Subject: Folding camera drone for next season

Hello,

We sell hobby electronics online and want a foldable camera quadcopter for beginners, who fly it in the living room, the garden and on holiday. We expect to sell 100,000 a year. Our cost target is about 25 US dollars ex works, with battery, without the hand controller.

It has to go into a jacket pocket or small bag with its propellers on, so folded it should stay within 170 x 140 x 70 mm. Ready to fly it must weigh less than 250 g, because heavier aircraft fall under stricter rules in several of our markets.

We want 12 minutes of hover on a charge, and full lift of at least 1.5 times the weight, so that it climbs well and copes with a light breeze. It must hold its place by itself indoors, where there is no satellite reception. It works with our present 2.4 GHz hand controller and sends live video to a phone. The camera should look anywhere from straight ahead to straight down; setting that before take-off is good enough.

Beginners crash. A push of 10 N upward at the end of an open arm must not break anything, and a broken blade or arm must be replaceable with a small screwdriver. The battery should come out without tools, since many customers buy a spare. It charges outside the drone from a 5 V USB supply, through the micro-USB lead that we already pack, in under three hours.

It is flown in dry weather, at 5 to 35 °C.

Please send us a design that we can take to tooling.

Regards,
Product manager, hobby range

## Design

**What 250 g and twelve minutes demand**

I budget 237 g, which is 2.32 N, or 0.58 N a rotor in hover. Twelve minutes at an estimated 37 W take 7.4 Wh. The other cases are full lift, 10 N under an arm's end, and a folded pack of 170 x 140 x 70 mm.

**Decisions**

1. **Rotor: two blades, 134 mm across.** Ideal hover power is T^1.5/√(2ρA) = 2.4 W a rotor. A 100 mm rotor would need 3.2 W and cost a quarter of the flight time. I estimate 0.58 N at 7,100 rpm for 6 mN m (4.5 W at the shaft), and 1.05 N at 9,500 rpm for 11 mN m.

2. **Drive: brushed coreless motor with gears.** Brushless motors last longer, but each needs a three-phase controller; the cost aim rules them out. A brushed motor needs one transistor and a diode. The 10 x 20 mm motor gives 2.5 mN m at 2.3 A, too little to drive the rotor directly. Gears of 9 and 46 teeth multiply that by 5.1 to 12.8 mN m, which leaves 14% for losses. The motor then turns at 48,600 rpm; it is rated for 49,000 under load.

3. **The motor lies in the arm and drives a crown gear.** Standing upright, its 20 mm can would project 7.4 mm from a 12.6 mm deep arm. On top it would meet the blades, which sweep 5.4 mm above the arm; below, on the rear arms, it would reach 4 mm lower than the feet.

4. **Arms fold on two levels.** The front arms stand 32.5 mm above the rear ones, and the pairs fold toward each other. The rear hub caps pass 7.4 mm under the front arms. On one level the arms would lie side by side: 99 mm over the front pods would become about 125 mm with two more 13.2 mm beams, before gaps and blades. The blades pivot, so they fold along the arms.

5. **Hinges without pins.** Each arm root turns on a moulded stub below and in a ring above, by a hollow 7 mm journal. A steel pin would be stiffer but would block the middle, where the arm's four leads pass with the least bending. A sprung acetal detent drops into notches in the stub. Each notch lies 5° past its stop, so the detent presses the arm home with about 15 N x 3.4 mm = 0.05 N m. Rotor torque and drag are estimated at 0.023 N m.

6. **Two lithium cells in series, 7.4 V, 1,100 mAh.** They hold 8.1 Wh; 12 minutes use 91%. Hover draws 37/7.4 = 5 A. A single-cell supply would double that, and quadruple the heat in the same leads. The cells weigh 50 g. The pack slides in at the tail onto a blade connector and carries its own charger, so a spare charges alone.

7. **Body in three mouldings.** The frame carries the flight board above its deck; the battery slides in below, on rails in the belly. Top shell and belly close it, and each also closes one pair of hinges, so the hinges need no pins or brackets of their own.

8. **Camera tilt by friction.** A servo would add mass, leads and cost for a setting made before take-off. Two O-rings of 1 mm cord, squeezed into 0.8 mm gaps, hold the head between stops at level and straight down.

9. **Holding position.** A downward camera measures drift and a barometer height. Neither needs satellites.

10. **Cooling.** Downwash enters eight slots over each motor, passes the can in a 0.6 mm gap and leaves by three outlets below.

**How each family is made**

- *Housings, bezel, power button, arms, hubs, camera and battery shells:* ABS, but PC/ABS for the arms and their covers, injection moulded. At 100,000 a year tooling spreads thin. Main walls are 1.05 to 1.4 mm, with draft, and the steps in the frame's parting lean 3°. One front arm and one rear arm each serve left and right, which saves moulds.
- *Blades and pinions:* PA6, moulded; blades in two hands.
- *Crown gears and detents:* acetal, moulded, for sliding.
- *Eye and lamp lenses:* polycarbonate, moulded.
- *Rotor shafts:* stainless steel 304, cold headed, knurled under the gear, cross-drilled, ends ground.
- *Detent springs:* coiled from 0.6 mm wire.
- *Boards:* FR4, four layers. Their circuits, with radio, barometer and charger, aren't in the model yet and must be drawn before release.
- *Bought:* motors, 2 x 4 x 2 mm bronze bushes, cells, cameras, WiFi video module, aerials, connectors, power switch, lamps, O-rings, feet, the battery's rubber bumper and 52 thread-forming screws.

**Leads**

Each arm has two motor leads and two lamp leads on one plug. A slit in the journal lets them be laid in with the plug already on. The video module's plug has a smaller pitch, so it cannot be swapped with an arm's. The camera's flat cable has a loop that pays out as the head tilts.

**Assembly**

1. Fit the upper bush, shaft with crown gear, and motor with pinion in each arm. Put the lower bush, lamp, detent and spring in the cover; screw it on.
2. Close the camera head, drop it into its cradle and screw the cradle under the frame.
3. Fit downward camera, video module and aerial in the belly. Set the rear arms on its stubs, plug in the flat cable, pass the other plugs up through the deck, and close the frame with six screws.
4. Set the front arms on the frame. Fit power button, flight board, plugs and the radio's aerial.
5. Fit bezel and top shell; six screws from below hold both.
6. Fit the propellers, each with one cross screw.
7. Solder the cells to their board, lower them into the case, glue the lid, stick on the bumper and slide the pack in.

For service, the cross screw releases a propeller; two screws under its hub then free the cap and the blades. A front arm comes out once the top shell is off; a rear arm needs the flight board and the belly off too.

**Check against the brief**

| Target | Verdict |
|---|---|
| Folded 170 x 140 x 70 mm | Met: 161 x 123 x 61 mm, battery in with its 8 mm bumper, and propellers on |
| Under 250 g | To be weighed; the budget of 237 g, with 4 g for the battery's bumper and 3 g for the arms' heavier plastic, leaves 13 g |
| 12 min hover | To be tested; 8.1 Wh at 37 W gives 13.1 min to empty |
| Lift 1.5 times weight | 4 x 1.05/2.32 = 1.81 by estimate; to be tested, also on a low battery, when the motors slow |
| Holds place indoors | To be tested |
| 2.4 GHz controller, video to phone | WiFi module provided, radio not drawn yet: it needs your controller's protocol; to be tested |
| Camera level to straight down | Range met: 90° between stops; whether friction holds every setting is to be tested |
| 10 N up at an arm's end | To be tested; from a push at the pod's tip the front journal takes about 10 x (85.5 + 13.5)/7.2 = 138 N sideways, against the edge of the gap where its leads come out; the stress there has to be worked out first |
| Blade or arm changed with a screwdriver | Met: 3 screws for a blade, 6 for a front arm, 18 for a rear arm |
| Battery out without tools | Met: a thumb latch, about 5 N |
| Charge under 3 h by micro-USB | To be tested; 1.1 Ah at 0.6 A is 1.8 h, plus the taper. This draws at least 0.6 x 8.4/5 = 1 A; a 0.5 A supply would miss, with 8.1/2.5 = 3.2 h or more, so please tell me which one customers use |
| 5 to 35 °C | To be tested; the arms' plastic is chosen for the heat, as below; at 5 °C the cells give less, and the hover time left has to be measured |
| 100,000 a year | Processes suit it |
| 25 dollars | Not costed; brushed motors, hand tilt, pinless hinges and shared arms serve it, but quotes must be added up before tooling |

Weak spots:

- Motor heat. I estimate 60 to 75 °C in hover at room temperature. On a 35 °C day that comes close to where ABS softens. With 15 °C more than in a 20 °C room it makes 75 to 90 °C, and full lift, if held, about 108 °C (17 W in, 12.7 W out, an estimated 17 K/W), so the arms and their covers are moulded in a PC/ABS grade that softens above 120 °C. It costs somewhat more and adds 3 g. The motor's own limit is still to come from its maker; if it is below that 108 °C, full lift must be cut short.
- Brushes and nylon pinions wear; a worn arm is changed whole. How long they last is open until an endurance run.
- O-ring friction varies with moulding tolerances, so the tilt will feel tighter on some units. With 0.2 mm of squeeze others may not hold; the gap's tolerance has to be set.
- The battery stands 12.6 mm out of the tail, where a crash can reach it. A crushed lithium cell can catch fire, so the pack has a rubber bumper on its tail face, clear of the latch: 22 x 19 x 8 mm, about 4 g. It is still to be proved in crash tests with charged cells.
- The blades have no guards, though beginners fly indoors. Do you want some, within the 13 g left?

design.py (build123d, millimetres) builds the pieces and their assembly, and ends with product, the parts list, where each made piece names the folder of its shop programs. Its other words: bodies: what moves as one, the first standing still; joins: how the copies of a body hold; joints: a tree, each at 0 in the pose drawn; stops: copies that meet at the end of a range; couples: gears, screws, belts and cables; followers: pushed along until they touch; springs: their two ends; cables: drawn only; order: each copy with the way it comes from, and how far; show: about six seconds of the product at work; limbs: a latch, tab or flap that bends as part of its piece; yearly: how many are made in a year; spec: the ratings, loads, sizes and flows of such a product; drives: what moves each axis; tools: tool points with their payload; balances: it walks, flies, swims or balances. Part 1 of 3:

FILE: design.py
"""Folding camera quadcopter. Z is up, the nose points to -Y, the pilot's left is +X."""

import math
from collections import namedtuple
from functools import cache

from build123d import *


# ---- Mouldings and screws
WALL, FRAME_WALL = 1.2, 1.4
DRAFT = 0.6  # ribs, bosses and hidden walls
SKIN_DRAFT = 1
SHUT_OFF = 3  # edges along which the halves of a mould shut on each other
CORNER_R, RIB_ROOT_R = WALL / 2, WALL / 4  # in the inside corners of walls; at the roots of small ribs and bosses
CORE_R = 0.9  # the least radius in the plan of a cored room
SCREW_D, SCREW_L, SHORT_SCREW_L, SUNK_HEAD_D = 1.4, 5, 4, 2.6  # thread-forming screws, which their own threads lock
PILOT, CLEAR, HEAD_ROOM = 1.1, 1.6, 3
BOSS_D, WELL_D = 3.2, 5  # round a pilot hole, round the well for a screw's head
TIP_ROOM = 0.6  # under a screw's tip
PLAY = 0.2  # across a moulded running fit

# ---- Arms. An arm's origin is its rotor axis at the level of its top; X points outward.
# rows: place along the arm, top, underside. tip: how far the pod reaches outward.
Arm = namedtuple("Arm", "hinge level length angle swing rows tip slot_x")
FRONT = Arm((24.6, -44.4), 48.5, 85.5, -30.5, 112, [(-8, 0, -12.6), (-46, 0, -12.6), (-75, -5, -12.6)], 13.5, -23.7)
REAR = Arm((28, 44.3), 16, 88.5, 29.3, -118, [(-8, 0, -12.6), (-36, 0, -12.6), (-75, -0.2, -8.6)], 12, -24.3)
ARM_HALF, ARM_CHAMFER, ARM_BOTTOM = 6.6, 2.3, -12.6
ROOT_R, ROOT_STEP = 6.7, 0.2
POD_R = 12
POD_CAP = [(11.8, 1), (9.7, 3), (7.4, 4.3), (5, 5.1), (3.2, 5.4)]  # radius, height
POD_VENT, POD_VENTS = [(5.7, 0.85, 0.3), (9.5, 1.55, 0.3)], 6
SLOT_L, SLOT_W, SLOT_PITCH, SLOT_ROWS = 4, 1.9, 5.7, 5.4
POD_SCREW, ARM_SCREWS = (-11.5, 4.2), (-40, -62)  # the pod's bosses stand 0.6 clear of the crown gear
POD_PAD_X, POD_PAD_H = (-13.1, -8.6), 0.8  # stiffens the cover's neck under the countersunk screws
POD_LIP_H, POD_LIP_END = 1.4, -7.5  # the cover's spigot
CRUSH_RIBS, CRUSH_W, CRUSH = (0, 60, -60, 120, -120), 1, 0.02  # on the spigot: they centre it, and so line up the two bushes
COVER_RIB_X, COVER_RIB_Y = (16, POD_PAD_X[0]), (3.85, 5.05)  # from the hinge axis, to the pod
LAMP_X, LAMP_WINDOW = -51, (9, 3.2)
JOURNAL_D, JOURNAL_H, WIRE_BORE, LEAD_GAP = 7, 2.6, 4, 4.2  # on top of the root
LEAD_SLIT = 1.2  # from the journal's bore to the rim: the leads are laid in with their plug on
STUB_H, STUB_CORE = 4.1, 2.6  # the body's stub, which the root turns on
LEAD_GRIP = (10.5, 3.45, 0.05)  # ribs that grip the leads ahead of their twist: from the hinge axis, from the middle, squeeze
END_PLAY = 0.1
SEAT_D = JOURNAL_D + PLAY + 2 * WALL

# ---- Detent, measured from the hinge axis. 15 N on the notch's flank hold 0.1 N m, four times the rotor's torque and drag
DETENT_LIFT, DETENT_RAMP, DETENT_R = 0.6, 35, 1.5
DETENT_NOSE_W, DETENT_W, DETENT_H, DETENT_SHOULDER, DETENT_END = 2.6, 3.6, 3.4, 5.9, 8.5
NOTCH_BEYOND, NOTCH_DEEPER = 5, 0.28  # each notch lies past its stop, so that the nose rests on a flank and presses the arm home with 0.045 N m
DETENT_SPARE = 0.3  # to its shoulder, which keeps it in a loose arm
SPRING_WIRE, SPRING_D, SPRING_COILS, SPRING_L, SPRING_FREE = 0.6, 3.4, 10, 10, 12.6

# ---- Rotor drive
MOTOR_D, MOTOR_L, MOTOR_SHAFT, MOTOR_SHAFT_L = 10, 20, 1, 6  # coreless motor 10 x 20, wound for two cells
MOTOR_X, MOTOR_Z = -13.2, -6.3
MOTOR_GLUE, MOTOR_GRIP = 0.02, 0.04  # the can is bedded in silicone in the arm's cradles; the cover's ribs press it there
# The downwash enters by the slots, passes the can in a gap of 0.6 a side and leaves by the outlets: about 17 K/W, or 60 to 75 C in hover.
MOTOR_WALL, AIR_GAP, OUTLET, OUTLETS = 0.92, 0.6, (3.6, 6), 3
MODULE, PINION_TEETH, CROWN_TEETH, SHIFT, BACKLASH, PRESSURE_ANGLE = 0.4, 9, 46, 0.4, 0.06, 20  # backlash with the rotor sunk by MESH_DROP
PINION_L, PINION_TIP_R, PINION_ROOT_R, PINION_GAP = 4.6, 2.3, 1.35, 1.2
PINION_GRIP = 0.03  # as the motor's maker asks; nylon bears this stretch for good
CROWN_FACE, CROWN_ROOT_Z, CROWN_TIP_Z, CROWN_HUB_Z = (8.9, 9.5, 10), -3.8, -4.75, -5
BUSH_D, BUSH_L, BUSH_Z = 4, 2, (-11, 2)  # ISO 2795 bushes 2 x 4 x 2, each pressed to a shoulder
# Lift and the thrust of the teeth hold the shaft's steel collar against the upper bush. At rest the crown gear lies on the pinion; pushed, its web gives and the hub stands on the pod.
END_FLOAT, MESH_DROP, DRAWN_DROP = 0.25, 0.1, 0.05  # how far the rotor is sunk from that bush: with the hub on the pod, where the backlash is measured, as drawn
SHAFT_D, SHAFT_Z, COLLAR_D, COLLAR_Z = 2, (BUSH_Z[0], 11.3), 3.4, (1, BUSH_Z[1] - DRAWN_DROP)
GROUND_D = SHAFT_D - 0.04  # both ends of the shaft, which run in the bushes' ISO 2795 bore
KNURL_Z = (-4.6, 0.4)
PRESS = 0.04

# ---- Propeller, on the arm's levels
ROTOR_R, PIVOT_R = 67, 6.8
HUB_L, HUB_W, HUB_Z = 21, 8, (5.7, 6.5, 8.1, 10.8)  # stem, plate, block, cap
HUB_LAND_D = 3.8  # under the stem
CAP_L, CAP_W, CAP_TOP, CAP_FLANGE = 22.4, 8.6, 12.5, (0.4, 0.7)
PIVOT_D, EYE_D = 3.3, 7.4
PIVOT_SOCKET, PIVOT_PLAY, PIVOT_ROOT = 0.7, 0.03, 0.3  # held at both ends, a pin bears its blade's 28 N with 5 MPa
CROSS_SCREW_D, CROSS_SCREW_L, CROSS_SCREW_Y, CROSS_SCREW_Z = 1.2, 7, -3.5, 9.4
BLADE_FOIL, BLADE_EDGE = [(0.03, 0.45), (0.13, 0.83), (0.35, 1), (0.7, 0.83)], 0.3  # shares of chord and thickness behind the round nose; the trailing edge
BLADE_SWING, BLADE_STOWED, REAR_BLADE_SPLAY = (-101, 101), 85.5, 19  # to the hub, back and forward; when packed
BLADE = [  # from the pivot: leading edge, trailing edge, their heights, thickness, camber
    (1.5, 2.9, -2.9, 9.5, 9.4, 2.1, 0), (3, 3.1, -3.1, 9.5, 9.3, 2, 0), (4.5, 4, -4, 9.8, 8.8, 1.9, 0.1), (6, 5.1, -6.4, 10.1, 7, 1.7, 0.4),
    (8, 6.2, -7.7, 10.3, 5.9, 1.6, 0.7), (11, 7.1, -7.9, 10.5, 5.6, 1.5, 0.8), (16, 7.6, -7.5, 10.7, 5.8, 1.4, 0.8),
    (29, 7.1, -6.3, 11, 7.2, 1.2, 0.7), (45, 5.8, -4.5, 11.3, 8.8, 1.05, 0.5), (ROTOR_R - PIVOT_R, 4.2, -2.5, 11.5, 10.2, 0.9, 0.25)]

# ---- Body. Plans give the left half, as corners with their radii.
FOOT_D, BELLY_Z, SEAM_Z, DECK_Z, NOSE_Z = 6, 4, 16.1, 31.3, 41.3
BODY_HALF, BODY_FRONT, BODY_REAR, SHOULDER_Y, BAY_Y = 19.5, -51.5, 60.4, -24, -22.5
DECK_TOP = DECK_Z + FRAME_WALL
STEP_Y = BAY_Y + 0.2  # under the deck, where the keel meets the battery bay; the step leans back from there
BOARD_ROOM_INSET = FRAME_WALL + 0.35  # at the rim
SHELF_Z = FRONT.level + ARM_BOTTOM - END_PLAY
LOWER_LUG_Z = REAR.level + REAR.rows[-1][2] - END_PLAY
FRONT_SEAT_Z = FRONT.level + FRONT.rows[-1][1] + ROOT_STEP + END_PLAY
RIM = [(-74, NOSE_Z), (-54, FRONT_SEAT_Z), (-35, FRONT_SEAT_Z), (-5, 49)]  # where the top shell ends: y, z
NOSE_PLAN = [(0, -87.7, 72), (38, -70)]
TOP_PLAN = [*NOSE_PLAN, (38, -38.5), (24.2, -11, 60), (21.6, 40, 2), (14.1, 47, 4), (13.9, 60.1, 1.5), (0, 61.8, 80)]
CHIN_PLAN = [*NOSE_PLAN, (38, -31), (19, SHOULDER_Y)]
UPPER_PLAN = [(17.7, BODY_FRONT, 2), (17.7, -32, 3), (BODY_HALF, -27, 3), (BODY_HALF, 42, 2), (14.3, 47, 3), (14.1, BODY_REAR, 2)]
KEEL_PLAN = [(15, BODY_FRONT, 3), (15.6, -38, 10), (19.1, BAY_Y + 1.3)]
BAY_PLAN = [(BODY_HALF, BAY_Y), (BODY_HALF, BODY_REAR, 2)]
LOWER_PLAN = [*KEEL_PLAN[:2], (BODY_HALF, BAY_Y + 2), BAY_PLAN[1]]
PLINTH_PLAN = [(17.6, -68.6, 2), (17.6, -32, 3), (19.4, -27, 3), (19.4, SHOULDER_Y + 1.2, 0.5)]  # under the chin: carries the camera cradle and the keel
PLINTH_CORE = [(16.2, -67.2, CORE_R), (16.2, BODY_FRONT - 0.7, CORE_R)]
UPPER_LUG, UPPER_LUG_TOP, LUG_COVE = [(15, 32.3), (35, 37, 3), (35, 49.7, 3), (15, 58)], 23, 2.5
LOWER_LUG = [(17, 31.5), (35, 35.7, 3), (35, 56.3, 3), (17, 57.5)]
BACK = [  # y, then the control points of half a section, from the crest to the side
    (-83, [(0, 44.3), (7.5, 44.3), (11.3, 43.4), (13.3, 45.2), (19.5, 46.3), (25.5, 45.3), (28.3, 42.6), (28.3, 38)]),
    (-74, [(0, 47), (8.5, 46.8), (12.6, 44.9), (14.2, 46.5), (20.5, 47.2), (26.5, 46.1), (29.1, 43.2), (29.1, 38)]),
    (-63, [(0, 50.3), (9.5, 50), (16, 46.9), (17.4, 48.1), (23, 48.4), (28, 47), (30.4, 44), (30.4, 38)]),
    (-51, [(0, 53.3), (9, 53.3), (19.5, 50.4), (22, 49.4), (25, 49.9), (30, 48.2), (31.8, 45), (31.8, 38)]),
    (-39, [(0, 55.5), (9.5, 55.5), (20, 53), (24, 51.6), (28, 50.5), (31.8, 49.1), (32.9, 46), (32.9, 38)]),
    (-25, [(0, 57.1), (9.5, 57.1), (19.5, 54.4), (24, 52.7), (28.5, 50.8), (33, 49.2), (33.8, 46), (33.8, 38)]),
    (-7, [(0, 58.2), (8, 58.2), (16.5, 55.6), (21, 53), (26, 50.3), (30, 47.5), (32, 44), (32, 38)]),
    (14, [(0, 58.2), (7.5, 58.2), (15, 55.6), (19.5, 52.9), (24, 49.8), (28, 46.5), (30, 43), (30, 38)]),
    (36, [(0, 57.3), (7, 57.3), (14, 55.2), (18.5, 52.7), (23, 49.7), (27, 46.5), (29, 43), (29, 38)]),
    (52, [(0, 55.7), (7, 55.7), (14, 54.1), (18.5, 52.2), (23, 49.5), (27, 46.5), (29, 43), (29, 38)]),
    (65, [(0, 54), (7, 54), (14, 53), (18.5, 51.5), (23, 49), (27, 46), (29, 43), (29, 38)])]
CHIN = [
    (-83, [(0, 38.6), (5, 38.6), (11, 38.4), (14, 36.8), (19.5, 35.9), (25.5, 36.7), (28.4, 39.6), (28.6, 47)]),
    (-74, [(0, 37), (6, 37), (11.5, 36.7), (15, 35.7), (20.5, 35.3), (26.4, 36.1), (29, 39.5), (29.3, 47)]),
    (-63, [(0, 33.9), (7, 33.9), (13, 33.9), (18, 33.8), (23, 33.9), (28, 35), (30.1, 39), (30.5, 47)]),
    (-51, [(0, 32.3), (8, 32.3), (15, 32.3), (21, 32.3), (26, 32.3), (30.3, 32.9), (31.4, 37), (31.9, 47)]),
    (-39, [(0, 32), (8, 32), (15, 32), (22, 32), (28, 32), (31.8, 32.4), (32.5, 36), (33, 47)]),
    (-22, [(0, 32.2), (8, 32.2), (15, 32.2), (23, 32.2), (29, 32.2), (32.8, 32.6), (33.5, 36), (34, 47)])]
PANEL_PLAN, PANEL_GROOVE = [(0, -26.5, 90), (20.2, -23.4, 4.5), (15.3, 1, 70), (13.6, 42.6, 4.5)], (0.5, 0.25)
TOP_SCREWS = [(20, -68.5, 42.2), (23.5, -57, FRONT_SEAT_Z), (9, 53, 49)]  # where the bosses meet
SPIGOT_H = 1
TOP_BOSS_ROOTS = (35.5, 33.9, DECK_Z + 0.9)
SHELF_CORNER = (29, 40, -37, -25)  # solid behind the front arm
REAR_LEAD_WAY, VIDEO_LEAD_WAY = (13.4, 17.4, 33, 41), (-6.5, 6.5, -49.5, -45)  # in the deck; each passes a plug
FLAT_CABLE_WAY = (8, 1.6)
FRONT_STOP, REAR_STOPS, STOP_H = (9, 13), ((3, 9.5), (7, 10.5)), 3  # along the arm: folded; open and folded
BATTERY_STOP_X, BATTERY_STOP_Z = 18.6, 22  # in the frame
LEDGE_X, RAIL_Y, RAIL_RIBS_Y, MOUTH_FLARE = 11.2, -9, (8, 32), 0.7  # the battery's way in the belly
LIPS_Y, LIP = (-14, 42), (2, 3, 1.5)
BELLY_SCREWS = [(15, -27), (16.5, 28.5), (16.5, 57.3)]
FEET = [(10, -46.4), (16.3, 35.6)]
BELLY_VENTS = (5, 3, 1.4, 18, (-28.5, 30))  # count, pitch, width, length, places along the belly

# ---- Nose
EYE_X, EYE_HALF = 19.7, (7.9, 4)
BRIDGE_Z, BRIDGE_BOW, BRIDGE_SUNK, BRIDGE_BLEND = (-1.7, 2.5), 1.25, 0.3, 5  # from the eyes' level
EYE_RINGS = [((6.5, 3.15), 0.4), ((4.6, 2.8), 0.8)]  # half axes, depth
BEZEL_T, LENS_D, LENS_T, LENS_SEAT = 2.6, 5, 2.2, 2.9
GATE_RELIEF = (3.2, 0.6)  # width and depth, in the frame under the left eye, for the vestige of the bezel's gate
NOSE_R = NOSE_PLAN[0][2]
NOSE_Y = NOSE_PLAN[0][1] + NOSE_R * (math.hypot(1, (NOSE_PLAN[1][1] - NOSE_PLAN[0][1]) / NOSE_PLAN[1][0]) - 1)

# ---- Camera. The head's X is the tilt axis, its Z the line of sight.
TILT_Y, TILT_Z, TILT_RANGE = -63.5, 19.5, 90
HEAD_W, HEAD_H, HEAD_DEPTH = 20.4, 12.4, 7.5
HEAD_PANEL = [(-9.6, 0, 20), (-8.7, 5.1, 0.4), (8.7, 5.1, 0.4), (9.6, 0, 20)]  # half of the sunk face, with its bowed sides
HEAD_SCREW = (7, 0.5)
TRUNNION_D, TRUNNION_END, FRICTION_GAP = 4, 12.5, 0.8  # an O-ring 4 x 1 is squeezed in the gap
CHEEK_X, CHEEK_Z = HEAD_W / 2 + FRICTION_GAP, 13.2
CRADLE_PLAN = [(10.4, -68.2), (13.6, -68.2, 1.2), (13.9, -65.2, 0.3), (14.7, -66.7, 0.6), (16.7, -66.7, 1.2), (16.7, -62.6, 0.3), (17.4, -61.8, 0.6), (17.4, -52.2, 1.5)]
CRADLE_STEP = (14, 2)  # beyond this, its ribs are shorter by so much
CRADLE_SCREW = (14.2, -55.3)
CHEEK_CORE, CHEEK_CORE_Z = (13.7, 15.5, TILT_Y - 0.6, TILT_Y + 5.2), TILT_Z - (TRUNNION_D + PLAY) / 2  # at its floor
CHEEK_KEY_Y, CHEEK_KEY_H, CHEEK_KEY_LEAD = (TILT_Y - 0.3, TILT_Y + 3.7), 3, (0.4, 1)  # under the frame; each stands in a cheek's core and holds the cheek against its O-ring
LEVEL_STOP_X, DOWN_STOP_X = (4.2, 5.3), 8
LENS_BARREL_D, LENS_RIM_Z = 8.2, HEAD_DEPTH - 0.9
LENS_L, SENSOR_W, SENSOR_H, SENSOR_RIB_X = 5.5, 8.5, 3.8, (2.2, 3.3)
DOWN_CAMERA_Y = -5
VIDEO_SIZE, VIDEO_Y, VIDEO_Z, VIDEO_HOLE = (24, 30, 1), -28.5, 9, (9.5, 12.5)
AERIAL_D, AERIAL_L = 2, 31  # a quarter wave at 2.44 GHz
RADIO_AERIAL_Y, AERIAL_FORK_X, WIFI_AERIAL = -61, 9, (-17, -7.7)  # across the nose; along the belly's side, outboard of the cells

# ---- Flight board
BOARD_Z, BOARD_T = 36, 1
BOARD_PLAN = [(15, -46.5, 1.5), (15, 38.5, 1.5), (5.5, 38.5, 1), (5.5, 56.6, 1)]
BOARD_SCREWS = [(11.8, -43.4), (11.8, -10.4), (11, 35.4)]  # the middle pair lifts its first mode to 540 Hz, above the blades' 317
Connector = namedtuple("Connector", "pitch size mated")  # the socket's size; the height with the plug in
ARM_PLUG, VIDEO_PLUG = Connector(2.5, (12.5, 3.8, 6), 8.1), Connector(1.5, (7.5, 3.5, 4.5), 5.6)  # JST EH and ZH, four ways: neither fits the other's socket
SOCKETS, VIDEO_SOCKET = [(11.8, -32.5, 90), (-11.8, -32.5, 90), (11.8, 24.5, 90), (-11.8, 24.5, 90)], (0, -42.5)  # the four arms; video
PIN_PITCH, PINS, PIN_Y, PIN_Z = 2.54, 8, -20.5, 27.5  # blade connector for the battery
PIN_T, PIN_H, PIN_L, PIN_HOLE, CONNECTOR_H = 0.6, 1.8, 5.7, 1.2, 3.4
KEY_Y, KEY_Z, KEY_TRAVEL, KEY_PLAY = 54.4, 39.3, 0.25, 0.25
COAX_SOCKET, COAX_SOCKET_H = (-0.8, -10), 2.4  # U.FL
BUTTON_D, BUTTON_L = 5, 2.3  # flush when pressed, so that the tail wall takes the finger's force
WIRE_D = 0.8

# ---- Battery
BATTERY_HALF, BATTERY_Y, BATTERY_Z, BATTERY_TAIL = 13.8, (-15, 73), (11.8, 31.1), (11, 66.6)
CASE_WALL, BAY_PLAY = 1.05, 0.25
GRIP_RIBS, GRIP_PITCH, GRIP_H = 4, 2.2, 1.2  # on the lid for the finger, and under the latch for the thumb
CELL_SIZE, CELL_Y = (25, 68, 8), 32  # 300 Wh/L and 160 Wh/kg; taped to the flat floor, with 1.2 free above for swelling
TAB_X, TAB_Z, TAB_SIZE, TAB_SLOT = 8.5, 3, (2.6, 0.2), (3.6, 1)  # from the middle of the two cells; soldered on the board's open face
PACK_BOARD, PACK_SOCKET_L, PACK_RIB_X = (24.6, 17, 1.6), 8.5, 11
USB_SIZE, USB_PROUD = (7.5, 5.6, 2.7), 0.65  # micro-USB B receptacle; its mouth looks down through the floor
CHARGE_LAMP = (-6.4, 1.5)  # place and diameter of the hole that it shines through
LATCH_HALF, LATCH_Y, LATCH_Z, LATCH_SLIT = 6.5, (41, 70.5), (8.6, 10.4), 1
LATCH_BARB, LATCH_PLAY, LATCH_LIFT, LATCH_PAD = 1, 0.5, 5.5, 2.5
BUMPER = (22, 19, 8)  # a rubber pad on the tail face, above the latch: guards the cells in a crash
CHANNEL_HALF = LATCH_HALF + LATCH_SLIT + WALL  # the latch lies in a channel under the cells, which also keys the pack


# ---- Shapes that the mouldings share
def slope(angle):
    return math.tan(math.radians(angle))


def both(half):
    """A whole plan from its left half."""
    return [*half, *((-p[0], *p[1:]) for p in reversed(half) if p[0])]


def across(half):
    """A whole plan from its half on +Y."""
    return [*half, *((p[0], -p[1], *p[2:]) for p in reversed(half) if p[1])]


def pairs(places):
    return [(side * p[0], *p[1:]) for p in places for side in (1, -1)]


def flipped(*shapes):
    """The shapes, and their twins on the other side."""
    return [*shapes, *(shape.mirror(Plane.YZ) for shape in shapes)]


def rectangle(x0, x1, y0, y1, *radius):
    return [(x0, y0, *radius), (x1, y0, *radius), (x1, y1, *radius), (x0, y1, *radius)]


def eased(plan, least):
    """The plan with no rounded corner tighter than least."""
    return [(*p[:2], *(max(r, least) for r in p[2:])) for p in plan]


def outline(plan, z=0, inset=0):
    """The plan's wire at height z, moved inward by inset."""
    points = [Vector(p[0], p[1], z) for p in plan]
    hand = math.copysign(1, sum(a.cross(b).Z for a, b in zip(points, points[1:] + points[:1])))
    corners = []
    for k, point in enumerate(points):
        a, b = (point - points[k - 1]).normalized(), (points[(k + 1) % len(points)] - point).normalized()
        point += Vector(0, 0, hand).cross(a + b) * (inset / (1 + a.dot(b)))
        r = max(plan[k][2] - inset * math.copysign(1, hand * a.cross(b).Z), 0.15) if len(plan[k]) > 2 else 0
        half = math.radians(a.get_angle(b)) / 2
        corners.append([point - a * r * math.tan(half), point + (b - a).normalized() * r * (1 / math.cos(half) - 1), point + b * r * math.tan(half)] if r else [point])
    edges = []
    for corner, following in zip(corners, corners[1:] + corners[:1]):
        edges += [Edge.make_three_point_arc(*corner)] if len(corner) > 1 else []
        edges.append(Edge.make_line(corner[-1], following[0]))
    return Wire(edges)


def stack(plan, levels):
    """Ruled through the plan at each (z, inset)."""
    return Solid.make_loft([outline(plan, z, inset) for z, inset in levels], ruled=True)


def prism(plan, root, tip, inset=0, true_at=None, draft=DRAFT):
    """The plan from height root to height tip, narrowing toward the tip; it has its size at true_at, or else at the root."""
    true_at, lean = root if true_at is None else true_at, math.copysign(slope(draft), tip - root)
    return stack(plan, [(z, inset + (z - true_at) * lean) for z in (root, tip)])


def rib(x0, x1, y0, y1, root, tip, draft=DRAFT):
    """A drafted block, measured at its tip."""
    return prism(rectangle(x0, x1, y0, y1), root, tip, true_at=tip, draft=draft)


def block(x0, x1, y0, y1, z0, z1):
    return Solid.make_box(abs(x1 - x0), abs(y1 - y0), abs(z1 - z0), Plane((min(x0, x1), min(y0, y1), min(z0, z1))))


def post(x, y, d, root, tip, draft=DRAFT):
    """A drafted boss or cored hole, d across at its tip."""
    high = abs(tip - root)
    return Solid.make_cone(d / 2 + high * slope(draft), d / 2, high, Plane((x, y, root), z_dir=(0, 0, tip - root)))


def rod(x, y, d, z0, z1):
    return Solid.make_cylinder(d / 2, abs(z1 - z0), Plane((x, y, min(z0, z1))))


def profile(points, plane, half):
    """The outline on that plane, drawn out by half to each side."""
    return Solid.extrude(plane.offset(-half) * Face(outline(points)), plane.z_dir * 2 * half)


def sharp_edges(shape, way):
    """The edges at which two faces meet in a ridge (way 1) or in a notch (-1)."""
    sides = {}
    for face in shape.faces():
        for edge in face.edges():
            sides.setdefault(edge, []).append((face.normal_at(edge @ 0.5), edge % 0.5))
    return ShapeList(edge for edge, (one, *other) in sides.items() if other and way * one[0].cross(other[0][0]).dot(one[1]) > 0.4)


def inside_corners(part):
    return sharp_edges(part, -1)


def rounded(room, floor, radius=CORNER_R):
    """A room that is to be cut from a moulding, with its corners rounded: those at the height floor, and the upright ones."""
    return room.fillet(radius, sharp_edges(room, 1).filter_by(lambda edge: at_level(floor)(edge) or upright(edge)))


def at_level(z):
    """Picks the edges that lie at that height."""
    return lambda edge: all(abs((edge @ t).Z - z) < 0.01 for t in (0, 0.5, 1))


def within(y0, y1, z0, z1, half=50):
    """Picks the edges whose middle lies in that room."""
    return lambda edge: abs((p := edge @ 0.5).X) < half and y0 < p.Y < y1 and z0 < p.Z < z1


def upright(edge):
    return abs((edge % 0.5).Z) > 0.99


def along(table, x):
    """Straight between the table's rows, level beyond its ends."""
    table = sorted(table)
    for (x0, z0), (x1, z1) in zip(table, table[1:]):
        if x <= x1:
            return z0 + (z1 - z0) * max(x - x0, 0) / (x1 - x0)
    return table[-1][1]


def screw_pilot(x, y, head_z, way, start, length=SCREW_L):
    """The pilot hole from height start, for a screw whose head bears at head_z and which points that way along Z."""
    end = head_z + way * (length + TIP_ROOM)
    return post(x, y, PILOT - 0.04, start, end) if abs(end - start) > 3.5 else rod(x, y, PILOT, start, end)


def screw_well(x, y, mouth, head_z, through):
    """The sunk seat of a screw's head, and the clearance hole above it."""
    return [post(x, y, HEAD_ROOM, mouth, head_z), rod(x, y, CLEAR, head_z, through)]


# ---- Skin
@cache
def hull(top, inset=0):
    """The back (top) or the chin as a smooth solid, or what lies inset inside it."""
    rows, way, sections = (BACK if top else CHIN), (1 if top else -1), []
    nets = [[Vector(x, y, z) for x, z in both(half[::-1])] for y, half in rows]
    for k, net in enumerate(nets):
        poles = []
        for i, pole in enumerate(net):
            sideways = (pole - net[max(i - 1, 0)]) + (net[min(i + 1, len(net) - 1)] - pole)
            normal = (nets[min(k + 1, len(nets) - 1)][i] - nets[max(k - 1, 0)][i]).cross(sideways).normalized() * way
            flat = Vector(normal.X, 0, normal.Z)
            poles.append(pole - flat * (inset / flat.length**2))
        for i in (0, -1):
            poles[i] = Vector(poles[i].X + math.copysign(0.15 * top, poles[i].X), poles[i].Y, net[i].Z - way * inset)
        spans = len(poles) - 3
        curve = Edge.make_bspline(poles, [0, 0, 0, *range(spans + 1), spans, spans, spans], 3)
        sections.append(Wire([curve, Edge.make_line(poles[-1], poles[0])]))
    return Solid.make_loft(sections)


@cache
def back(inset=0):
    return hull(True, inset) & prism(both(eased(TOP_PLAN, inset + CORE_R)), 30, 62, inset, true_at=NOSE_Z + 4)


def chin_sides(inset=0):
    return prism(both(CHIN_PLAN), 52, 28, inset, true_at=NOSE_Z - 4)


@cache
def chin(inset=0):
    return hull(False, inset) & chin_sides(inset)


def under_rim():
    return profile([(-120, RIM[0][1]), *RIM, (100, RIM[-1][1]), (100, -20), (-120, -20)], Plane.YZ, 70)


def pod_outline(r, tip, z):
    """A circle, drawn out toward +X to an egg where tip is more than r."""
    if tip <= r:
        return Wire.make_circle(r, Plane.XY.offset(z))
    turns = [math.remainder(k * math.tau / 24, math.tau) for k in range(24)]
    return Wire([Edge.make_spline([Vector(math.cos(t), math.sin(t)) * (r + (tip - r) * math.exp(-((t / 0.55) ** 2))) + Vector(0, 0, z) for t in turns], periodic=True, parameters=list(range(25)))])


def pod(arm, inset=0):
    """The gear pod with its cap, from under the arm upward."""
    bulge, low = arm.tip - POD_R, ARM_BOTTOM - 1 - inset
    cap = [(r - inset * lean, z - inset * math.sqrt(1 - lean**2) * min(k, 1) - 0.4 * inset * (k == 0)) for k, ((r, z), lean) in enumerate(zip(POD_CAP, (1, 0.6, 0.42, 0.25, 0.1)))]
    rings = [pod_outline(r, r + bulge * (r / cap[0][0]) ** 3, z) for r, z in cap]
    foot = cap[0][0] + (cap[0][1] - low) * slope(SKIN_DRAFT + inset / 3)
    return Solid.make_loft([pod_outline(foot, foot + bulge, low), rings[0]], ruled=True) + Solid.make_loft(rings)


def pod_wall(arm, z, inset):
    """The pod's inner wall at height z, moved inward by inset."""
    r = POD_CAP[0][0] - WALL + (POD_CAP[0][1] - 0.4 * WALL - z) * slope(SKIN_DRAFT + WALL / 3) - inset
    return pod_outline(r, r + arm.tip - POD_R, z)


def root_top(arm):
    return arm.rows[-1][1] + ROOT_STEP


def top_of(arm, x):
    return along([(row[0], row[1]) for row in arm.rows], x)


def underside(arm, x):
    return along([(row[0], row[2]) for row in arm.rows], x)


def under_arm(arm, lift):
    """All that lies under a surface that runs lift above the arm's underside."""
    line = [(x, underside(arm, x) + lift) for x in (60, *(row[0] for row in arm.rows[1:]), -140)]
    line = [p for k, p in enumerate(line) if k in (0, len(line) - 1) or line[k - 1][1] != line[k + 1][1]]
    return profile([*line, (-140, -50), (60, -50)], Plane.XZ, 50)


def beam(arm, inset=0, roof=0):
    """The chamfered beam of an arm, or what lies inset inside its sides and roof under its top."""
    sections, low, blend = [], ARM_BOTTOM - 1 - inset, [WALL] * (inset >= MOTOR_WALL)
    for x in (*(row[0] for row in arm.rows), -arm.length):
        top, side = top_of(arm, x), lambda z: ARM_HALF - inset - (z - ARM_BOTTOM - WALL) * slope(SKIN_DRAFT)
        edge = top - ARM_CHAMFER - 0.41 * inset
        half = [(side(low), low), (side(edge), edge, *blend), (ARM_HALF - ARM_CHAMFER - 0.15 - 1.41 * inset + roof, top - roof, *blend)]
        sections.append(Plane.YZ.offset(x) * outline(both(half)))
    return Solid.make_loft(sections, ruled=True)


@cache
def arm_body(arm_is_front, inset=0):
    """Pod, beam and root of an arm, or what lies inset inside them."""
    arm, low = FRONT if arm_is_front else REAR, ARM_BOTTOM - 1 - inset
    root = post(-arm.length, 0, 2 * (ROOT_R - 0.1 - inset), low, root_top(arm) - inset)
    if inset >= WALL:  # the steel in the slit for the leads shuts on this wall, so it leans
        high = root_top(arm) - inset - root_floor(arm).position.Z
        root = rounded(post(-arm.length, 0, 2 * (ROOT_R - inset - high * slope(SHUT_OFF)), low, root_top(arm) - inset, SHUT_OFF), root_top(arm) - inset)
    return pod(arm, inset) + beam(arm, inset, inset) + root


def blade_rows(count=40):
    """The blade's rows at even steps, on curves that never overshoot them."""
    rates = [[(v - u) / (b[0] - a[0]) for u, v in zip(a, b)] for a, b in zip(BLADE, BLADE[1:])]
    slopes = [rates[0], *([2 * p * q / (p + q) if p * q > 0 else 0 for p, q in zip(a, b)] for a, b in zip(rates, rates[1:])), rates[-1]]
    for i in range(count):
        x = BLADE[0][0] + (BLADE[-1][0] - BLADE[0][0]) * i / (count - 1)
        k = max(j for j, row in enumerate(BLADE[:-1]) if row[0] <= x)
        h = BLADE[k + 1][0] - BLADE[k][0]
        t = (x - BLADE[k][0]) / h
        yield [(1 + 2 * t) * (1 - t) ** 2 * a + t * (1 - t) ** 2 * h * p + t * t * (3 - 2 * t) * b + t * t * (t - 1) * h * q for a, b, p, q in zip(BLADE[k], BLADE[k + 1], slopes[k], slopes[k + 1])]


def blade_middle(row, hand, s):
    """On the camber line, at that share of the chord."""
    x, lead, trail, lead_z, trail_z, _, camber = row
    return Vector(x, hand * (lead + (trail - lead) * s), lead_z + (trail_z - lead_z) * s + camber * 4 * s * (1 - s) * (1.25 - s / 2))


def blade_section(row, hand):
    """One curve from the trailing edge round the nose and back."""
    side = [*((s, share * row[5]) for s, share in BLADE_FOIL), (1, BLADE_EDGE)]
    stations = [*((-1, *station) for station in side[::-1]), (0, 0, 0), *((1, *station) for station in side)]
    foil = Edge.make_spline([blade_middle(row, hand, s) + Vector(0, 0, way * thick / 2) for way, s, thick in stations], parameters=[1 + way * math.sqrt(s) for way, s, _ in stations])
    return Wire([foil, Edge.make_line(foil @ 1, foil @ 0)])


def arm_place(arm, side=1, fold=0):
    """From an arm's own coordinates to the product's."""
    angle = arm.angle + fold * arm.swing
    return Location((side * arm.hinge[0], arm.hinge[1], arm.level), (0, 0, 90 - side * (90 - angle))) * Pos(arm.length, 0, 0)


def hinge_place(arm, z):
    return Pos(*arm.hinge, z)


def on_arm(arm, fold):
    """From the hinge of the left arm, along the arm as it stands open (0) or folded (1), to the product's coordinates."""
    return Location((*arm.hinge, 0), (0, 0, arm.angle + fold * arm.swing))


def upper_seat(high):
    """The ring for an upper journal, hanging down to z = 0. The leads leave toward -X, between two buttresses."""
    ring = post(0, 0, SEAT_D, high, 0) + rib(-SEAT_D / 2 - 1.4, -2, -LEAD_GAP / 2 - WALL, LEAD_GAP / 2 + WALL, high, 0)
    bore = post(0, 0, JOURNAL_D + PLAY - 2 * high * slope(DRAFT), 0, high)
    return ring - [bore, Solid.make_cone(JOURNAL_D / 2 + 0.35, JOURNAL_D / 2, 0.35), prism(rectangle(-8, -1, -LEAD_GAP / 2, LEAD_GAP / 2), -1, high + 1)]


def detent_nose(half):
    """Half the plan of the detent's nose, or of its notch: a rounded vee, out to that half width."""
    apex = JOURNAL_D / 2 - DETENT_LIFT - DETENT_R * (1 / math.cos(math.radians(DETENT_RAMP)) - 1)
    return [(apex, 0, DETENT_R), (apex + half * slope(DETENT_RAMP), half)]


def hinge_stub(arm, seat):
    """The stub on the left arm's seat, with a notch for open and one for folded; lead-ins at the top."""
    top, lead = seat + STUB_H, 0.5
    tip_r = JOURNAL_D / 2 - (STUB_H - lead) * slope(DRAFT)
    stub = post(*arm.hinge, 2 * tip_r, seat - 0.5, top - lead) + Solid.make_cone(tip_r, tip_r - lead, lead, Plane((*arm.hinge, top - lead)))
    notch = Pos(-NOTCH_DEEPER, 0) * stack(across(detent_nose(2.6)), [(seat + WALL, 0), (top - lead, -0.025), (top + 0.1, -0.35)])
    beyond = NOTCH_BEYOND / abs(arm.swing)
    return stub - [on_arm(arm, fold) * notch for fold in (-beyond, 1 + beyond)]


def stub_cores(arm, seat, floor):
    return flipped(post(*arm.hinge, STUB_CORE - 0.2, seat + STUB_H + 1, floor))


def arm_stop(arm, fold, reach, root, tip):
    """A block that the side of the arm meets, open or folded."""
    side = math.copysign(1, arm.swing) * (1 if fold else -1)
    lean = (arm.level + arm.rows[-1][2] - root) * slope(DRAFT)
    return on_arm(arm, fold) * prism(rectangle(*reach, side * (ARM_HALF - lean), side * (ARM_HALF + 2.8)), root, tip)


def bezel_outline(grow=0):
    """Two eyes and the bridge between them, seen from the front, about the eyes' level."""
    with BuildSketch() as sketch:
        with Locations((EYE_X, 0), (-EYE_X, 0)):
            Ellipse(EYE_HALF[0] + grow, EYE_HALF[1] + grow)
        with BuildLine():
            ThreePointArc((-EYE_X, BRIDGE_Z[1] - BRIDGE_BOW + grow), (0, BRIDGE_Z[1] + grow), (EYE_X, BRIDGE_Z[1] - BRIDGE_BOW + grow))
            ThreePointArc((-EYE_X, BRIDGE_Z[0] - BRIDGE_BOW - grow), (0, BRIDGE_Z[0] - grow), (EYE_X, BRIDGE_Z[0] - BRIDGE_BOW - grow))
            for x in (EYE_X, -EYE_X):
                Line((x, BRIDGE_Z[1] - BRIDGE_BOW + grow), (x, BRIDGE_Z[0] - BRIDGE_BOW - grow))
        make_face()
        fillet(sketch.vertices().filter_by(lambda v: EYE_HALF[0] < abs(v.X) < EYE_X and abs(v.Y) > 1), BRIDGE_BLEND - grow)
    return sketch.sketch.face()


NOSE = Plane((0, NOSE_Y, NOSE_Z), x_dir=(1, 0, 0), z_dir=(0, -1, 0))


def nose_round(less):
    """What lies more than less behind the nose's curved face, in the bezel's coordinates."""
    return Solid.make_cylinder(NOSE_R - less, 30, Plane((0, -15, -NOSE_R), x_dir=(0, 0, -1), z_dir=(0, 1, 0)))


def nose_window():
    return NOSE.location * (Solid.extrude(Pos(0, 0, 3) * bezel_outline(PLAY / 2), (0, 0, -14)) - nose_round(BEZEL_T + END_PLAY))


def gate_relief():
    wide, deep = GATE_RELIEF
    return NOSE.location * (block(EYE_X - wide / 2, EYE_X + wide / 2, -EYE_HALF[1] - deep, 0, -8, 0) & nose_round(WALL - END_PLAY))


# ---- Body
def make_top_shell():
    seats = flipped(*(hinge_place(FRONT, FRONT_SEAT_Z) * upper_seat(10)).solids())
    bosses = [post(x, y, WELL_D - 0.6, 60, z) for x, y, z in pairs(TOP_SCREWS)]
    side_ribs = flipped(rib(BODY_HALF - 1.4, BODY_HALF - 0.35, -26, 44, 60, FRONT_SEAT_Z))
    panel = [prism(both(PANEL_PLAN), 45, 62, inset, draft=0) for inset in (0, PANEL_GROOVE[0])]
    room = back(WALL) - [*seats, *bosses, *side_ribs]
    room = room.fillet(RIB_ROOT_R, sharp_edges(room, 1).filter_by(within(TOP_SCREWS[0][1] - BOSS_D, BODY_REAR, NOSE_Z + EYE_HALF[1], 62)))  # more would sink the painted skin
    with BuildPart() as shell:
        add(back() - under_rim())
        add(room, mode=Mode.SUBTRACT)
        add(nose_window(), mode=Mode.SUBTRACT)
        add(panel[0] - panel[1] - Pos(0, 0, -PANEL_GROOVE[1]) * hull(True), mode=Mode.SUBTRACT)
        add([rod(x, y, BOSS_D, z - SPIGOT_H, z + 0.5) for x, y, z in pairs(TOP_SCREWS)])
        add([screw_pilot(x, y, z - SPIGOT_H - WALL, 1, z - 2) for x, y, z in pairs(TOP_SCREWS)], mode=Mode.SUBTRACT)
    return shell.part


def arm_slots():
    """Where the front arms swing, above their shelves."""
    edge = [tuple((on_arm(FRONT, 0) * Pos(x, -ARM_HALF)).position)[:2] for x in (0, 24)]
    return flipped(prism([*edge, (46, -15), (12, -15), (12, edge[0][1])], 60, SHELF_Z, true_at=SHELF_Z + END_PLAY, draft=SHUT_OFF))


def behind_step(y, z):
    """All that lies behind a step of the frame's parting, which leans back as it comes down through y, z."""
    return profile([*((y + (z - level) * slope(SHUT_OFF), level) for level in (60, 0)), (100, 0), (100, 60)], Plane.YZ, 70)


def lower_room(inset, top):
    return prism(both(eased(LOWER_PLAN, inset + CORE_R)), SEAM_Z - 1, top, inset, true_at=SEAM_Z)


def battery_way(front):
    """The plan of the battery's way from y = front, flared at the tail."""
    half = BATTERY_HALF + BAY_PLAY
    return both([(half, front), (half, BODY_REAR - 1), (half + MOUTH_FLARE, BODY_REAR + 0.4), (half + MOUTH_FLARE, BODY_REAR + 20)])


def battery_mouth():
    return prism(battery_way(BODY_REAR - 4), SEAM_Z - 1, DECK_Z, true_at=DECK_Z)


def button_hole(depth):
    return Solid.make_cylinder(BUTTON_D / 2 + 0.15, depth, Plane((0, BODY_REAR - 2.5, KEY_Z), z_dir=(0, 1, 0)))


def frame_wells():
    """x, y, mouth and head seat of the screws that come up through the frame."""
    return [(x, y, DECK_Z - 1, z - SPIGOT_H - WALL) for x, y, z in pairs(TOP_SCREWS)]


def lug_cove(lug, x, top, r, inset):
    """The blend from the top of a lug into the side wall at x."""
    z = top - 0.02
    hollow = Solid.make_cylinder(r, 40, Plane((x + r, 25, z + r), z_dir=(0, 1, 0)))
    return (prism(lug, z - 0.5, z + r, inset) & block(x - 0.5, x + r, 25, 65, z - 1, z + 5)) - hollow


def cheek_key():
    """The inner wall of the cheek's core bears on it; its lead-in draws the sprung cheek in."""
    x, tip, (wide, high) = CHEEK_CORE[0] - (DECK_Z - CHEEK_CORE_Z) * slope(DRAFT), DECK_Z - CHEEK_KEY_H, CHEEK_KEY_LEAD
    shank = [(z, (DECK_Z - z) * slope(DRAFT)) for z in (DECK_Z + 0.5, tip + high)]
    return stack(rectangle(x, x + FRAME_WALL, *CHEEK_KEY_Y), [*shank, (tip, wide)])


def make_frame():
    pin_half = PINS * PIN_PITCH / 2 + 0.5
    # what stands in its rooms: bosses, the post under the power switch, the battery's stops and the rear arms' seats
    top_bosses = [post(x, y, HEAD_ROOM + 2 * FRAME_WALL - 0.2, root, z + top) for (x, y, z), root, top in zip(TOP_SCREWS, TOP_BOSS_ROOTS, (-SPIGOT_H, 0, 0))]
    x, y, z = TOP_SCREWS[2]
    on_deck = [*flipped(top_bosses[2], rib(x, 13, y - 2.3, y + 2.3, DECK_TOP - 0.5, z - 2)), post(0, KEY_Y, 2, DECK_Z + 0.5, BOARD_Z), *(post(x, y, BOSS_D + 0.6, DECK_Z + 0.5, BOARD_Z) for x, y in pairs(BOARD_SCREWS))]
    belly_bosses = [rib(x - 1.8, x + 2.4, y - 1.9, y + 1.9, DECK_Z + 0.5, SEAM_Z) for x, y in BELLY_SCREWS]
    battery_stop = prism(rectangle(pin_half - 0.05, BATTERY_STOP_X, BATTERY_Y[0] - FRAME_WALL, BATTERY_Y[0]), DECK_Z + 0.5, BATTERY_STOP_Z, true_at=BATTERY_Z[1])
    lug_seat, lug_ceiling = hinge_place(REAR, SEAM_Z) * upper_seat(UPPER_LUG_TOP - SEAM_Z), UPPER_LUG_TOP - FRAME_WALL
    board_room = rounded(prism(both(eased(UPPER_PLAN, BOARD_ROOM_INSET + CORE_R)), 53, DECK_TOP, BOARD_ROOM_INSET, true_at=RIM[-1][1]) - on_deck, DECK_TOP)
    tunnel = rounded(lower_room(FRAME_WALL, DECK_Z) - flipped(*belly_bosses, battery_stop), DECK_Z)
    lug_room = rounded(prism(UPPER_LUG, SEAM_Z - 1, lug_ceiling, FRAME_WALL, true_at=SEAM_Z) - lug_seat, lug_ceiling, RIB_ROOT_R) - belly_bosses[2]
    plinth_core = rounded(prism(both(PLINTH_CORE), 43, DECK_TOP, true_at=DECK_TOP), DECK_TOP)
    with BuildPart() as frame:
        # nose tub with the shelves for the front arms
        add([hull(False), prism(both(PLINTH_PLAN), 39, DECK_Z, true_at=DECK_Z)])
        fillet(inside_corners(frame.part), CORNER_R)
        add(chin_sides(), mode=Mode.INTERSECT)
        add(chin(FRAME_WALL) - flipped(rib(*SHELF_CORNER, 30, SHELF_Z + 1)), mode=Mode.SUBTRACT)
        add([*arm_slots(), nose_window(), gate_relief()], mode=Mode.SUBTRACT)
        # board room above the deck, battery tunnel below it
        add([prism(both(UPPER_PLAN), DECK_Z, 52, true_at=SEAM_Z), prism(both(BAY_PLAN), SEAM_Z, DECK_TOP) & behind_step(STEP_Y, DECK_Z), prism(both(KEEL_PLAN), DECK_Z + 0.5, SEAM_Z, true_at=SEAM_Z)])
        add(block(-60, 60, -100, 80, 20, 70) - under_rim(), mode=Mode.SUBTRACT)
        add(flipped(*top_bosses[:2]))
        fillet(inside_corners(frame.part).filter_by(within(BODY_FRONT - 1, SHOULDER_Y - 1, DECK_TOP, SHELF_Z - END_PLAY)), CORNER_R - 0.1)
        fillet(inside_corners(frame.part).filter_by(within(TOP_SCREWS[0][1] - WELL_D, BODY_FRONT - 1, DECK_TOP, NOSE_Z - EYE_HALF[1] - 0.6, 27)).filter_by(lambda edge: edge.is_closed), CORNER_R)
        fillet(inside_corners(frame.part).filter_by(at_level(DECK_Z)).filter_by(lambda edge: edge.length > 1), RIB_ROOT_R)  # the keel's root, close behind the cradle
        add([board_room, plinth_core], mode=Mode.SUBTRACT)
        add(flipped(stack(UPPER_LUG, [(SEAM_Z, 0), (UPPER_LUG_TOP - 0.9, 0.1), (UPPER_LUG_TOP, 1)])))
        add(flipped(lug_cove(UPPER_LUG, BODY_HALF - 0.15, UPPER_LUG_TOP, LUG_COVE, 1)))
        add([tunnel, battery_mouth(), *flipped(lug_room)], mode=Mode.SUBTRACT)
        # wells and pilots of the screws
        add([rod(x, y, BOSS_D + PLAY, z - SPIGOT_H, z + 1) for x, y, z in pairs(TOP_SCREWS[1:])], mode=Mode.SUBTRACT)
        add([cut for x, y, mouth, seat in frame_wells() for cut in screw_well(x, y, mouth, seat, seat + 2)], mode=Mode.SUBTRACT)
        add([screw_pilot(x, y, BOARD_Z + BOARD_T, -1, BOARD_Z, SHORT_SCREW_L) for x, y in pairs(BOARD_SCREWS)], mode=Mode.SUBTRACT)
        add([post(x, y, BOSS_D, DECK_Z + 0.5, DECK_Z + 5.5) for x, y in pairs([CRADLE_SCREW])])
        add([screw_pilot(x, y, DECK_Z - WALL, 1, DECK_Z) for x, y in pairs([CRADLE_SCREW])], mode=Mode.SUBTRACT)
        add([screw_pilot(x, y, SEAM_Z - WALL, 1, SEAM_Z) for x, y in pairs(BELLY_SCREWS)], mode=Mode.SUBTRACT)
        # seats, stubs and folded stops of the front arms
        add(flipped(post(*FRONT.hinge, SEAT_D, DECK_TOP + 0.1, SHELF_Z), hinge_stub(FRONT, SHELF_Z), arm_stop(FRONT, 1, FRONT_STOP, DECK_TOP, SHELF_Z + STOP_H)))
        add(stub_cores(FRONT, SHELF_Z, DECK_TOP + 1), mode=Mode.SUBTRACT)
        # forks for the radio's aerial, tongues that shut the camera's trunnion slots, keys for its cheeks
        for y in (RADIO_AERIAL_Y - AERIAL_D / 2 - END_PLAY - 1, RADIO_AERIAL_Y + AERIAL_D / 2 + END_PLAY):
            add(flipped(rib(AERIAL_FORK_X, AERIAL_FORK_X + 2, y, y + 1, DECK_TOP - 0.5, DECK_TOP + AERIAL_D)))
        add(flipped(rib(CHEEK_X + 0.05, TRUNNION_END - 0.2, TILT_Y - 1.9, TILT_Y + 1.9, DECK_Z + 0.5, TILT_Z + TRUNNION_D / 2 + PLAY / 2), cheek_key()))
        # ways for the battery pins, the leads, the camera's flat cable and the power button
        with BuildSketch(Plane.XY.offset(DECK_Z - CORNER_R)):
            for way in ((0, pin_half - 0.2, PIN_Y - 1.5, BATTERY_Y[0]), (0, pin_places()[-1] + PIN_T, PIN_Y, BATTERY_Y[0] + PIN_L + 0.8), VIDEO_LEAD_WAY, REAR_LEAD_WAY):
                Polygon(*rectangle(*way), align=None)
            mirror(about=Plane.YZ)
        extrude(amount=FRAME_WALL + 2 * CORNER_R, mode=Mode.SUBTRACT)
        with Locations((0, BODY_FRONT, SEAM_Z)):
            Box(FLAT_CABLE_WAY[0], 4, 2 * FLAT_CABLE_WAY[1], mode=Mode.SUBTRACT)
        add(button_hole(5), mode=Mode.SUBTRACT)
    return frame.part

def make_belly():
    floor, rail_x, rail_z, in_wall = BELLY_Z + WALL, BATTERY_HALF + BAY_PLAY, BATTERY_Z[0] - PLAY / 2, BODY_HALF - WALL / 2
    lean = (SEAM_Z - LOWER_LUG_Z) * slope(DRAFT)
    vents, pitch, wide, long, vents_y = BELLY_VENTS
    with BuildPart() as belly:
        add(stack(both(LOWER_PLAN), [(BELLY_Z, 0.9), (floor, -lean), (LOWER_LUG_Z, -lean), (SEAM_Z, 0)]))
        # lower lugs of the rear arms, cored from below
        add(flipped(prism(LOWER_LUG, LOWER_LUG_Z, BELLY_Z)))
        core = prism([(21, 32.4), *LOWER_LUG[1:3], (21, 57.2)], BELLY_Z - 1, LOWER_LUG_Z - WALL, WALL, true_at=BELLY_Z) - post(*REAR.hinge, SEAT_D + 3.4, LOWER_LUG_Z, BELLY_Z - 1)
        add(flipped(*core.solids()), mode=Mode.SUBTRACT)
        fillet(inside_corners(belly.part).filter_by(lambda edge: abs((edge @ 0.5).X) > BODY_HALF + 1), CORNER_R)
        add(prism(both(LOWER_PLAN), SEAM_Z + 1, floor, 1.1, true_at=SEAM_Z), mode=Mode.SUBTRACT)
        # ledges and side rails that lead the battery all the way home, their ties, the posts of the lips, and the bosses
        front, tail = RAIL_Y - 0.5, BODY_REAR - 0.7
        add(flipped(prism([(LEDGE_X, front), (in_wall, front), (in_wall, front + 1), (LEDGE_X + 1, front + 1), (LEDGE_X + 1, tail), (LEDGE_X, tail)], floor - 0.5, rail_z, true_at=rail_z)))
        add(flipped(rib(rail_x - 0.1, rail_x + 1.05, RAIL_Y, tail, floor - 0.5, SEAM_Z), *(rib(LEDGE_X + 0.5, rail_x + 0.5, y, y + 1, floor - 0.5, rail_z) for y in RAIL_RIBS_Y)))
        add(flipped(*(rib(in_wall - LIP[0], in_wall, y, y + LIP[1], floor - 0.5, SEAM_Z) for y in LIPS_Y)))
        add([post(x, y, WELL_D - 0.1, floor - 0.5, SEAM_Z) for x, y in pairs(BELLY_SCREWS)])
        x, y = BELLY_SCREWS[0]
        add(flipped(prism([(x, y - 2.3), (x + 1.7, y - 2.8), (x + 2.8, y + 2.2), (x, y + 2.3)], floor - 0.5, SEAM_Z, true_at=SEAM_Z)))
        add([post(x, y, BOSS_D, floor - 0.5, VIDEO_Z) for x, y in VIDEO_SCREWS])
        corners = inside_corners(belly.part).filter_by(lambda edge: abs((edge @ 0.5).X) < in_wall)
        fillet(corners.filter_by(at_level(floor)) + corners.filter_by(upright), CORNER_R)
        # the lugs' coves, stops and stubs
        add(flipped(lug_cove(LOWER_LUG, BODY_HALF + lean - 0.02, LOWER_LUG_Z, CORNER_R, 0.1)))
        on_lug = prism(LOWER_LUG, LOWER_LUG_Z - 1, SEAM_Z, 0.3)
        add(flipped(hinge_stub(REAR, LOWER_LUG_Z), *(arm_stop(REAR, fold, reach, LOWER_LUG_Z - 0.5, LOWER_LUG_Z + STOP_H) & on_lug for fold, reach in enumerate(REAR_STOPS))))
        add(stub_cores(REAR, LOWER_LUG_Z, floor), mode=Mode.SUBTRACT)
        # the lips that locate the frame, and the wells of its screws
        add(flipped(*(block(in_wall - LIP[0], BODY_HALF - FRAME_WALL - END_PLAY, y, y + LIP[1], SEAM_Z, SEAM_Z + LIP[2]) for y in LIPS_Y)))
        add([cut for x, y in pairs(BELLY_SCREWS) for cut in screw_well(x, y, BELLY_Z - 1, SEAM_Z - WALL, SEAM_Z + 1)], mode=Mode.SUBTRACT)
        # the battery's way, flush from its mouth to the rails' end, and under it the sill that the latch catches behind
        add(prism(battery_way(RAIL_Y - 1), SEAM_Z + 1, rail_z, true_at=rail_z), mode=Mode.SUBTRACT)
        add(rib(-CHANNEL_HALF - 2 * BAY_PLAY, CHANNEL_HALF + 2 * BAY_PLAY, BODY_REAR - 4, BODY_REAR + 4, SEAM_Z + 1, LATCH_Z[0] - PLAY / 2), mode=Mode.SUBTRACT)
        # pilots for the video board, pocket and window of the downward camera, vents, access to the tail screws
        add([screw_pilot(x, y, VIDEO_Z + VIDEO_SIZE[2], -1, VIDEO_Z, SHORT_SCREW_L) for x, y in VIDEO_SCREWS], mode=Mode.SUBTRACT)
        with BuildSketch(Plane.XY.offset(floor)):
            with Locations((0, DOWN_CAMERA_Y)):
                Rectangle(SENSOR_W + PLAY + 2, SENSOR_W + PLAY + 2)
                Rectangle(SENSOR_W + PLAY, SENSOR_W + PLAY, mode=Mode.SUBTRACT)
        extrude(amount=2.5)
        with BuildSketch(Plane.XY.offset(BELLY_Z)):
            with Locations((0, DOWN_CAMERA_Y)):
                Circle(3)
            with Locations(*[(x, y) for x, y, _ in pairs(TOP_SCREWS[2:])]):
                Circle(1.9)
            with Locations(*[(0, y) for y in vents_y]):
                with GridLocations(pitch, 0, vents, 1):
                    SlotOverall(long, wide, rotation=90)
        extrude(amount=WALL + CORNER_R, mode=Mode.SUBTRACT)
    return belly.part


def eye_place(side):
    """On the face of an eye, in the bezel's coordinates."""
    return Pos(side * EYE_X, 0, math.sqrt(NOSE_R**2 - EYE_X**2) - NOSE_R)


def make_bezel():
    x, y, z = TOP_SCREWS[0]
    tab_z, tab_y = NOSE_Y - y, z - NOSE_Z
    with BuildPart() as bezel:
        add(Solid.extrude(Pos(0, 0, 1) * bezel_outline(), (0, 0, -12)) & (nose_round(0) - nose_round(BEZEL_T)))
        # the bridge lies lower than the eyes, whose rims run out to a point
        rim = EYE_X - EYE_HALF[0]
        add(prism(both([(rim + 0.8, -4.4), (rim - 2.2, 0, 1.5), (rim + 0.8, 4.4)]), 1, -12, draft=0) - nose_round(BRIDGE_SUNK), mode=Mode.SUBTRACT)
        for side in (1, -1):
            eye = eye_place(side)
            # two stepped rings, and the boss that the lens is glued into
            for (a, b), depth in EYE_RINGS:
                add(eye * Solid.extrude(Face(Wire([Edge.make_ellipse(a, b, Plane.XY.offset(4))])), (0, 0, -8)) - nose_round(depth), mode=Mode.SUBTRACT)
            add(eye * rod(0, 0, LENS_D + 2.05, -LENS_SEAT - 1.2, 0) & nose_round(1.5))
            # a tab, clamped between the bosses of frame and top shell
            add(Pos(side * x, tab_y - SPIGOT_H / 2) * prism(rectangle(-2.9, 2.9, -SPIGOT_H / 2, SPIGOT_H / 2), -4, tab_z - 2.9, true_at=tab_z) & nose_round(2))
            add(Solid.make_cylinder((BOSS_D + PLAY) / 2, 4, Plane((side * x, -2, tab_z), z_dir=(0, 1, 0))), mode=Mode.SUBTRACT)
        with Locations(*[eye_place(side) * Pos(0, 0, -LENS_SEAT) for side in (1, -1)]):
            Cylinder((LENS_D + END_PLAY) / 2, 2 * LENS_SEAT, align=(Align.CENTER, Align.CENTER, Align.MIN), mode=Mode.SUBTRACT)
    return bezel.part


def make_eye_lens():
    """Trim: nothing looks or shines through it."""
    with BuildPart() as lens:
        with BuildSketch(Plane.XZ):
            with BuildLine():
                Polyline((0, LENS_T + 0.5), (0, 0), (LENS_D / 2 - 0.2, 0), (LENS_D / 2, 0.2), (LENS_D / 2, LENS_T))
                TangentArc((0, LENS_T + 0.5), (LENS_D / 2, LENS_T), tangent=(1, 0))
            make_face()
        revolve(axis=Axis.Z)
    return lens.part


BUTTON_FLANGE_Y = BODY_REAR - BOARD_ROOM_INSET - (RIM[-1][1] - KEY_Z) * slope(DRAFT) - 0.05


def make_button():
    with BuildPart() as button:
        Cylinder(BUTTON_D / 2, BUTTON_L, align=(Align.CENTER, Align.CENTER, Align.MIN))
        chamfer(button.edges().group_by(Axis.Z)[-1], 0.3)
        Cylinder(BUTTON_D / 2 + 0.9, WALL, align=(Align.CENTER, Align.CENTER, Align.MAX))
    return button.part


# ---- Arms
def motor_seat(play):
    return Solid.make_cylinder(MOTOR_D / 2 + play, MOTOR_L, Plane((MOTOR_X, 0, MOTOR_Z), z_dir=(-1, 0, 0)))


def motor_ribs(arm):
    return [arm.slot_x + k * SLOT_PITCH for k in (1, -1)]


def arm_screws(arm):
    """x, y and the level that the length counts from: two countersunk screws in the pod, two pan heads in wells along the arm."""
    return [*((POD_SCREW[0], side * POD_SCREW[1], ARM_BOTTOM) for side in (1, -1)), *((x, 0, underside(arm, x) + 1.4) for x in ARM_SCREWS)]


def root_floor(arm):
    """On the hinge axis, on the inner face of the arm's cover."""
    return Pos(-arm.length, 0, underside(arm, -arm.length) + WALL)


def lead_slit(arm):
    rim = underside(arm, -arm.length) + WALL
    return Pos(-arm.length, 0) * rib(-ROOT_R - 1, -1, -LEAD_SLIT / 2, LEAD_SLIT / 2, root_top(arm) + JOURNAL_H + 1, rim)
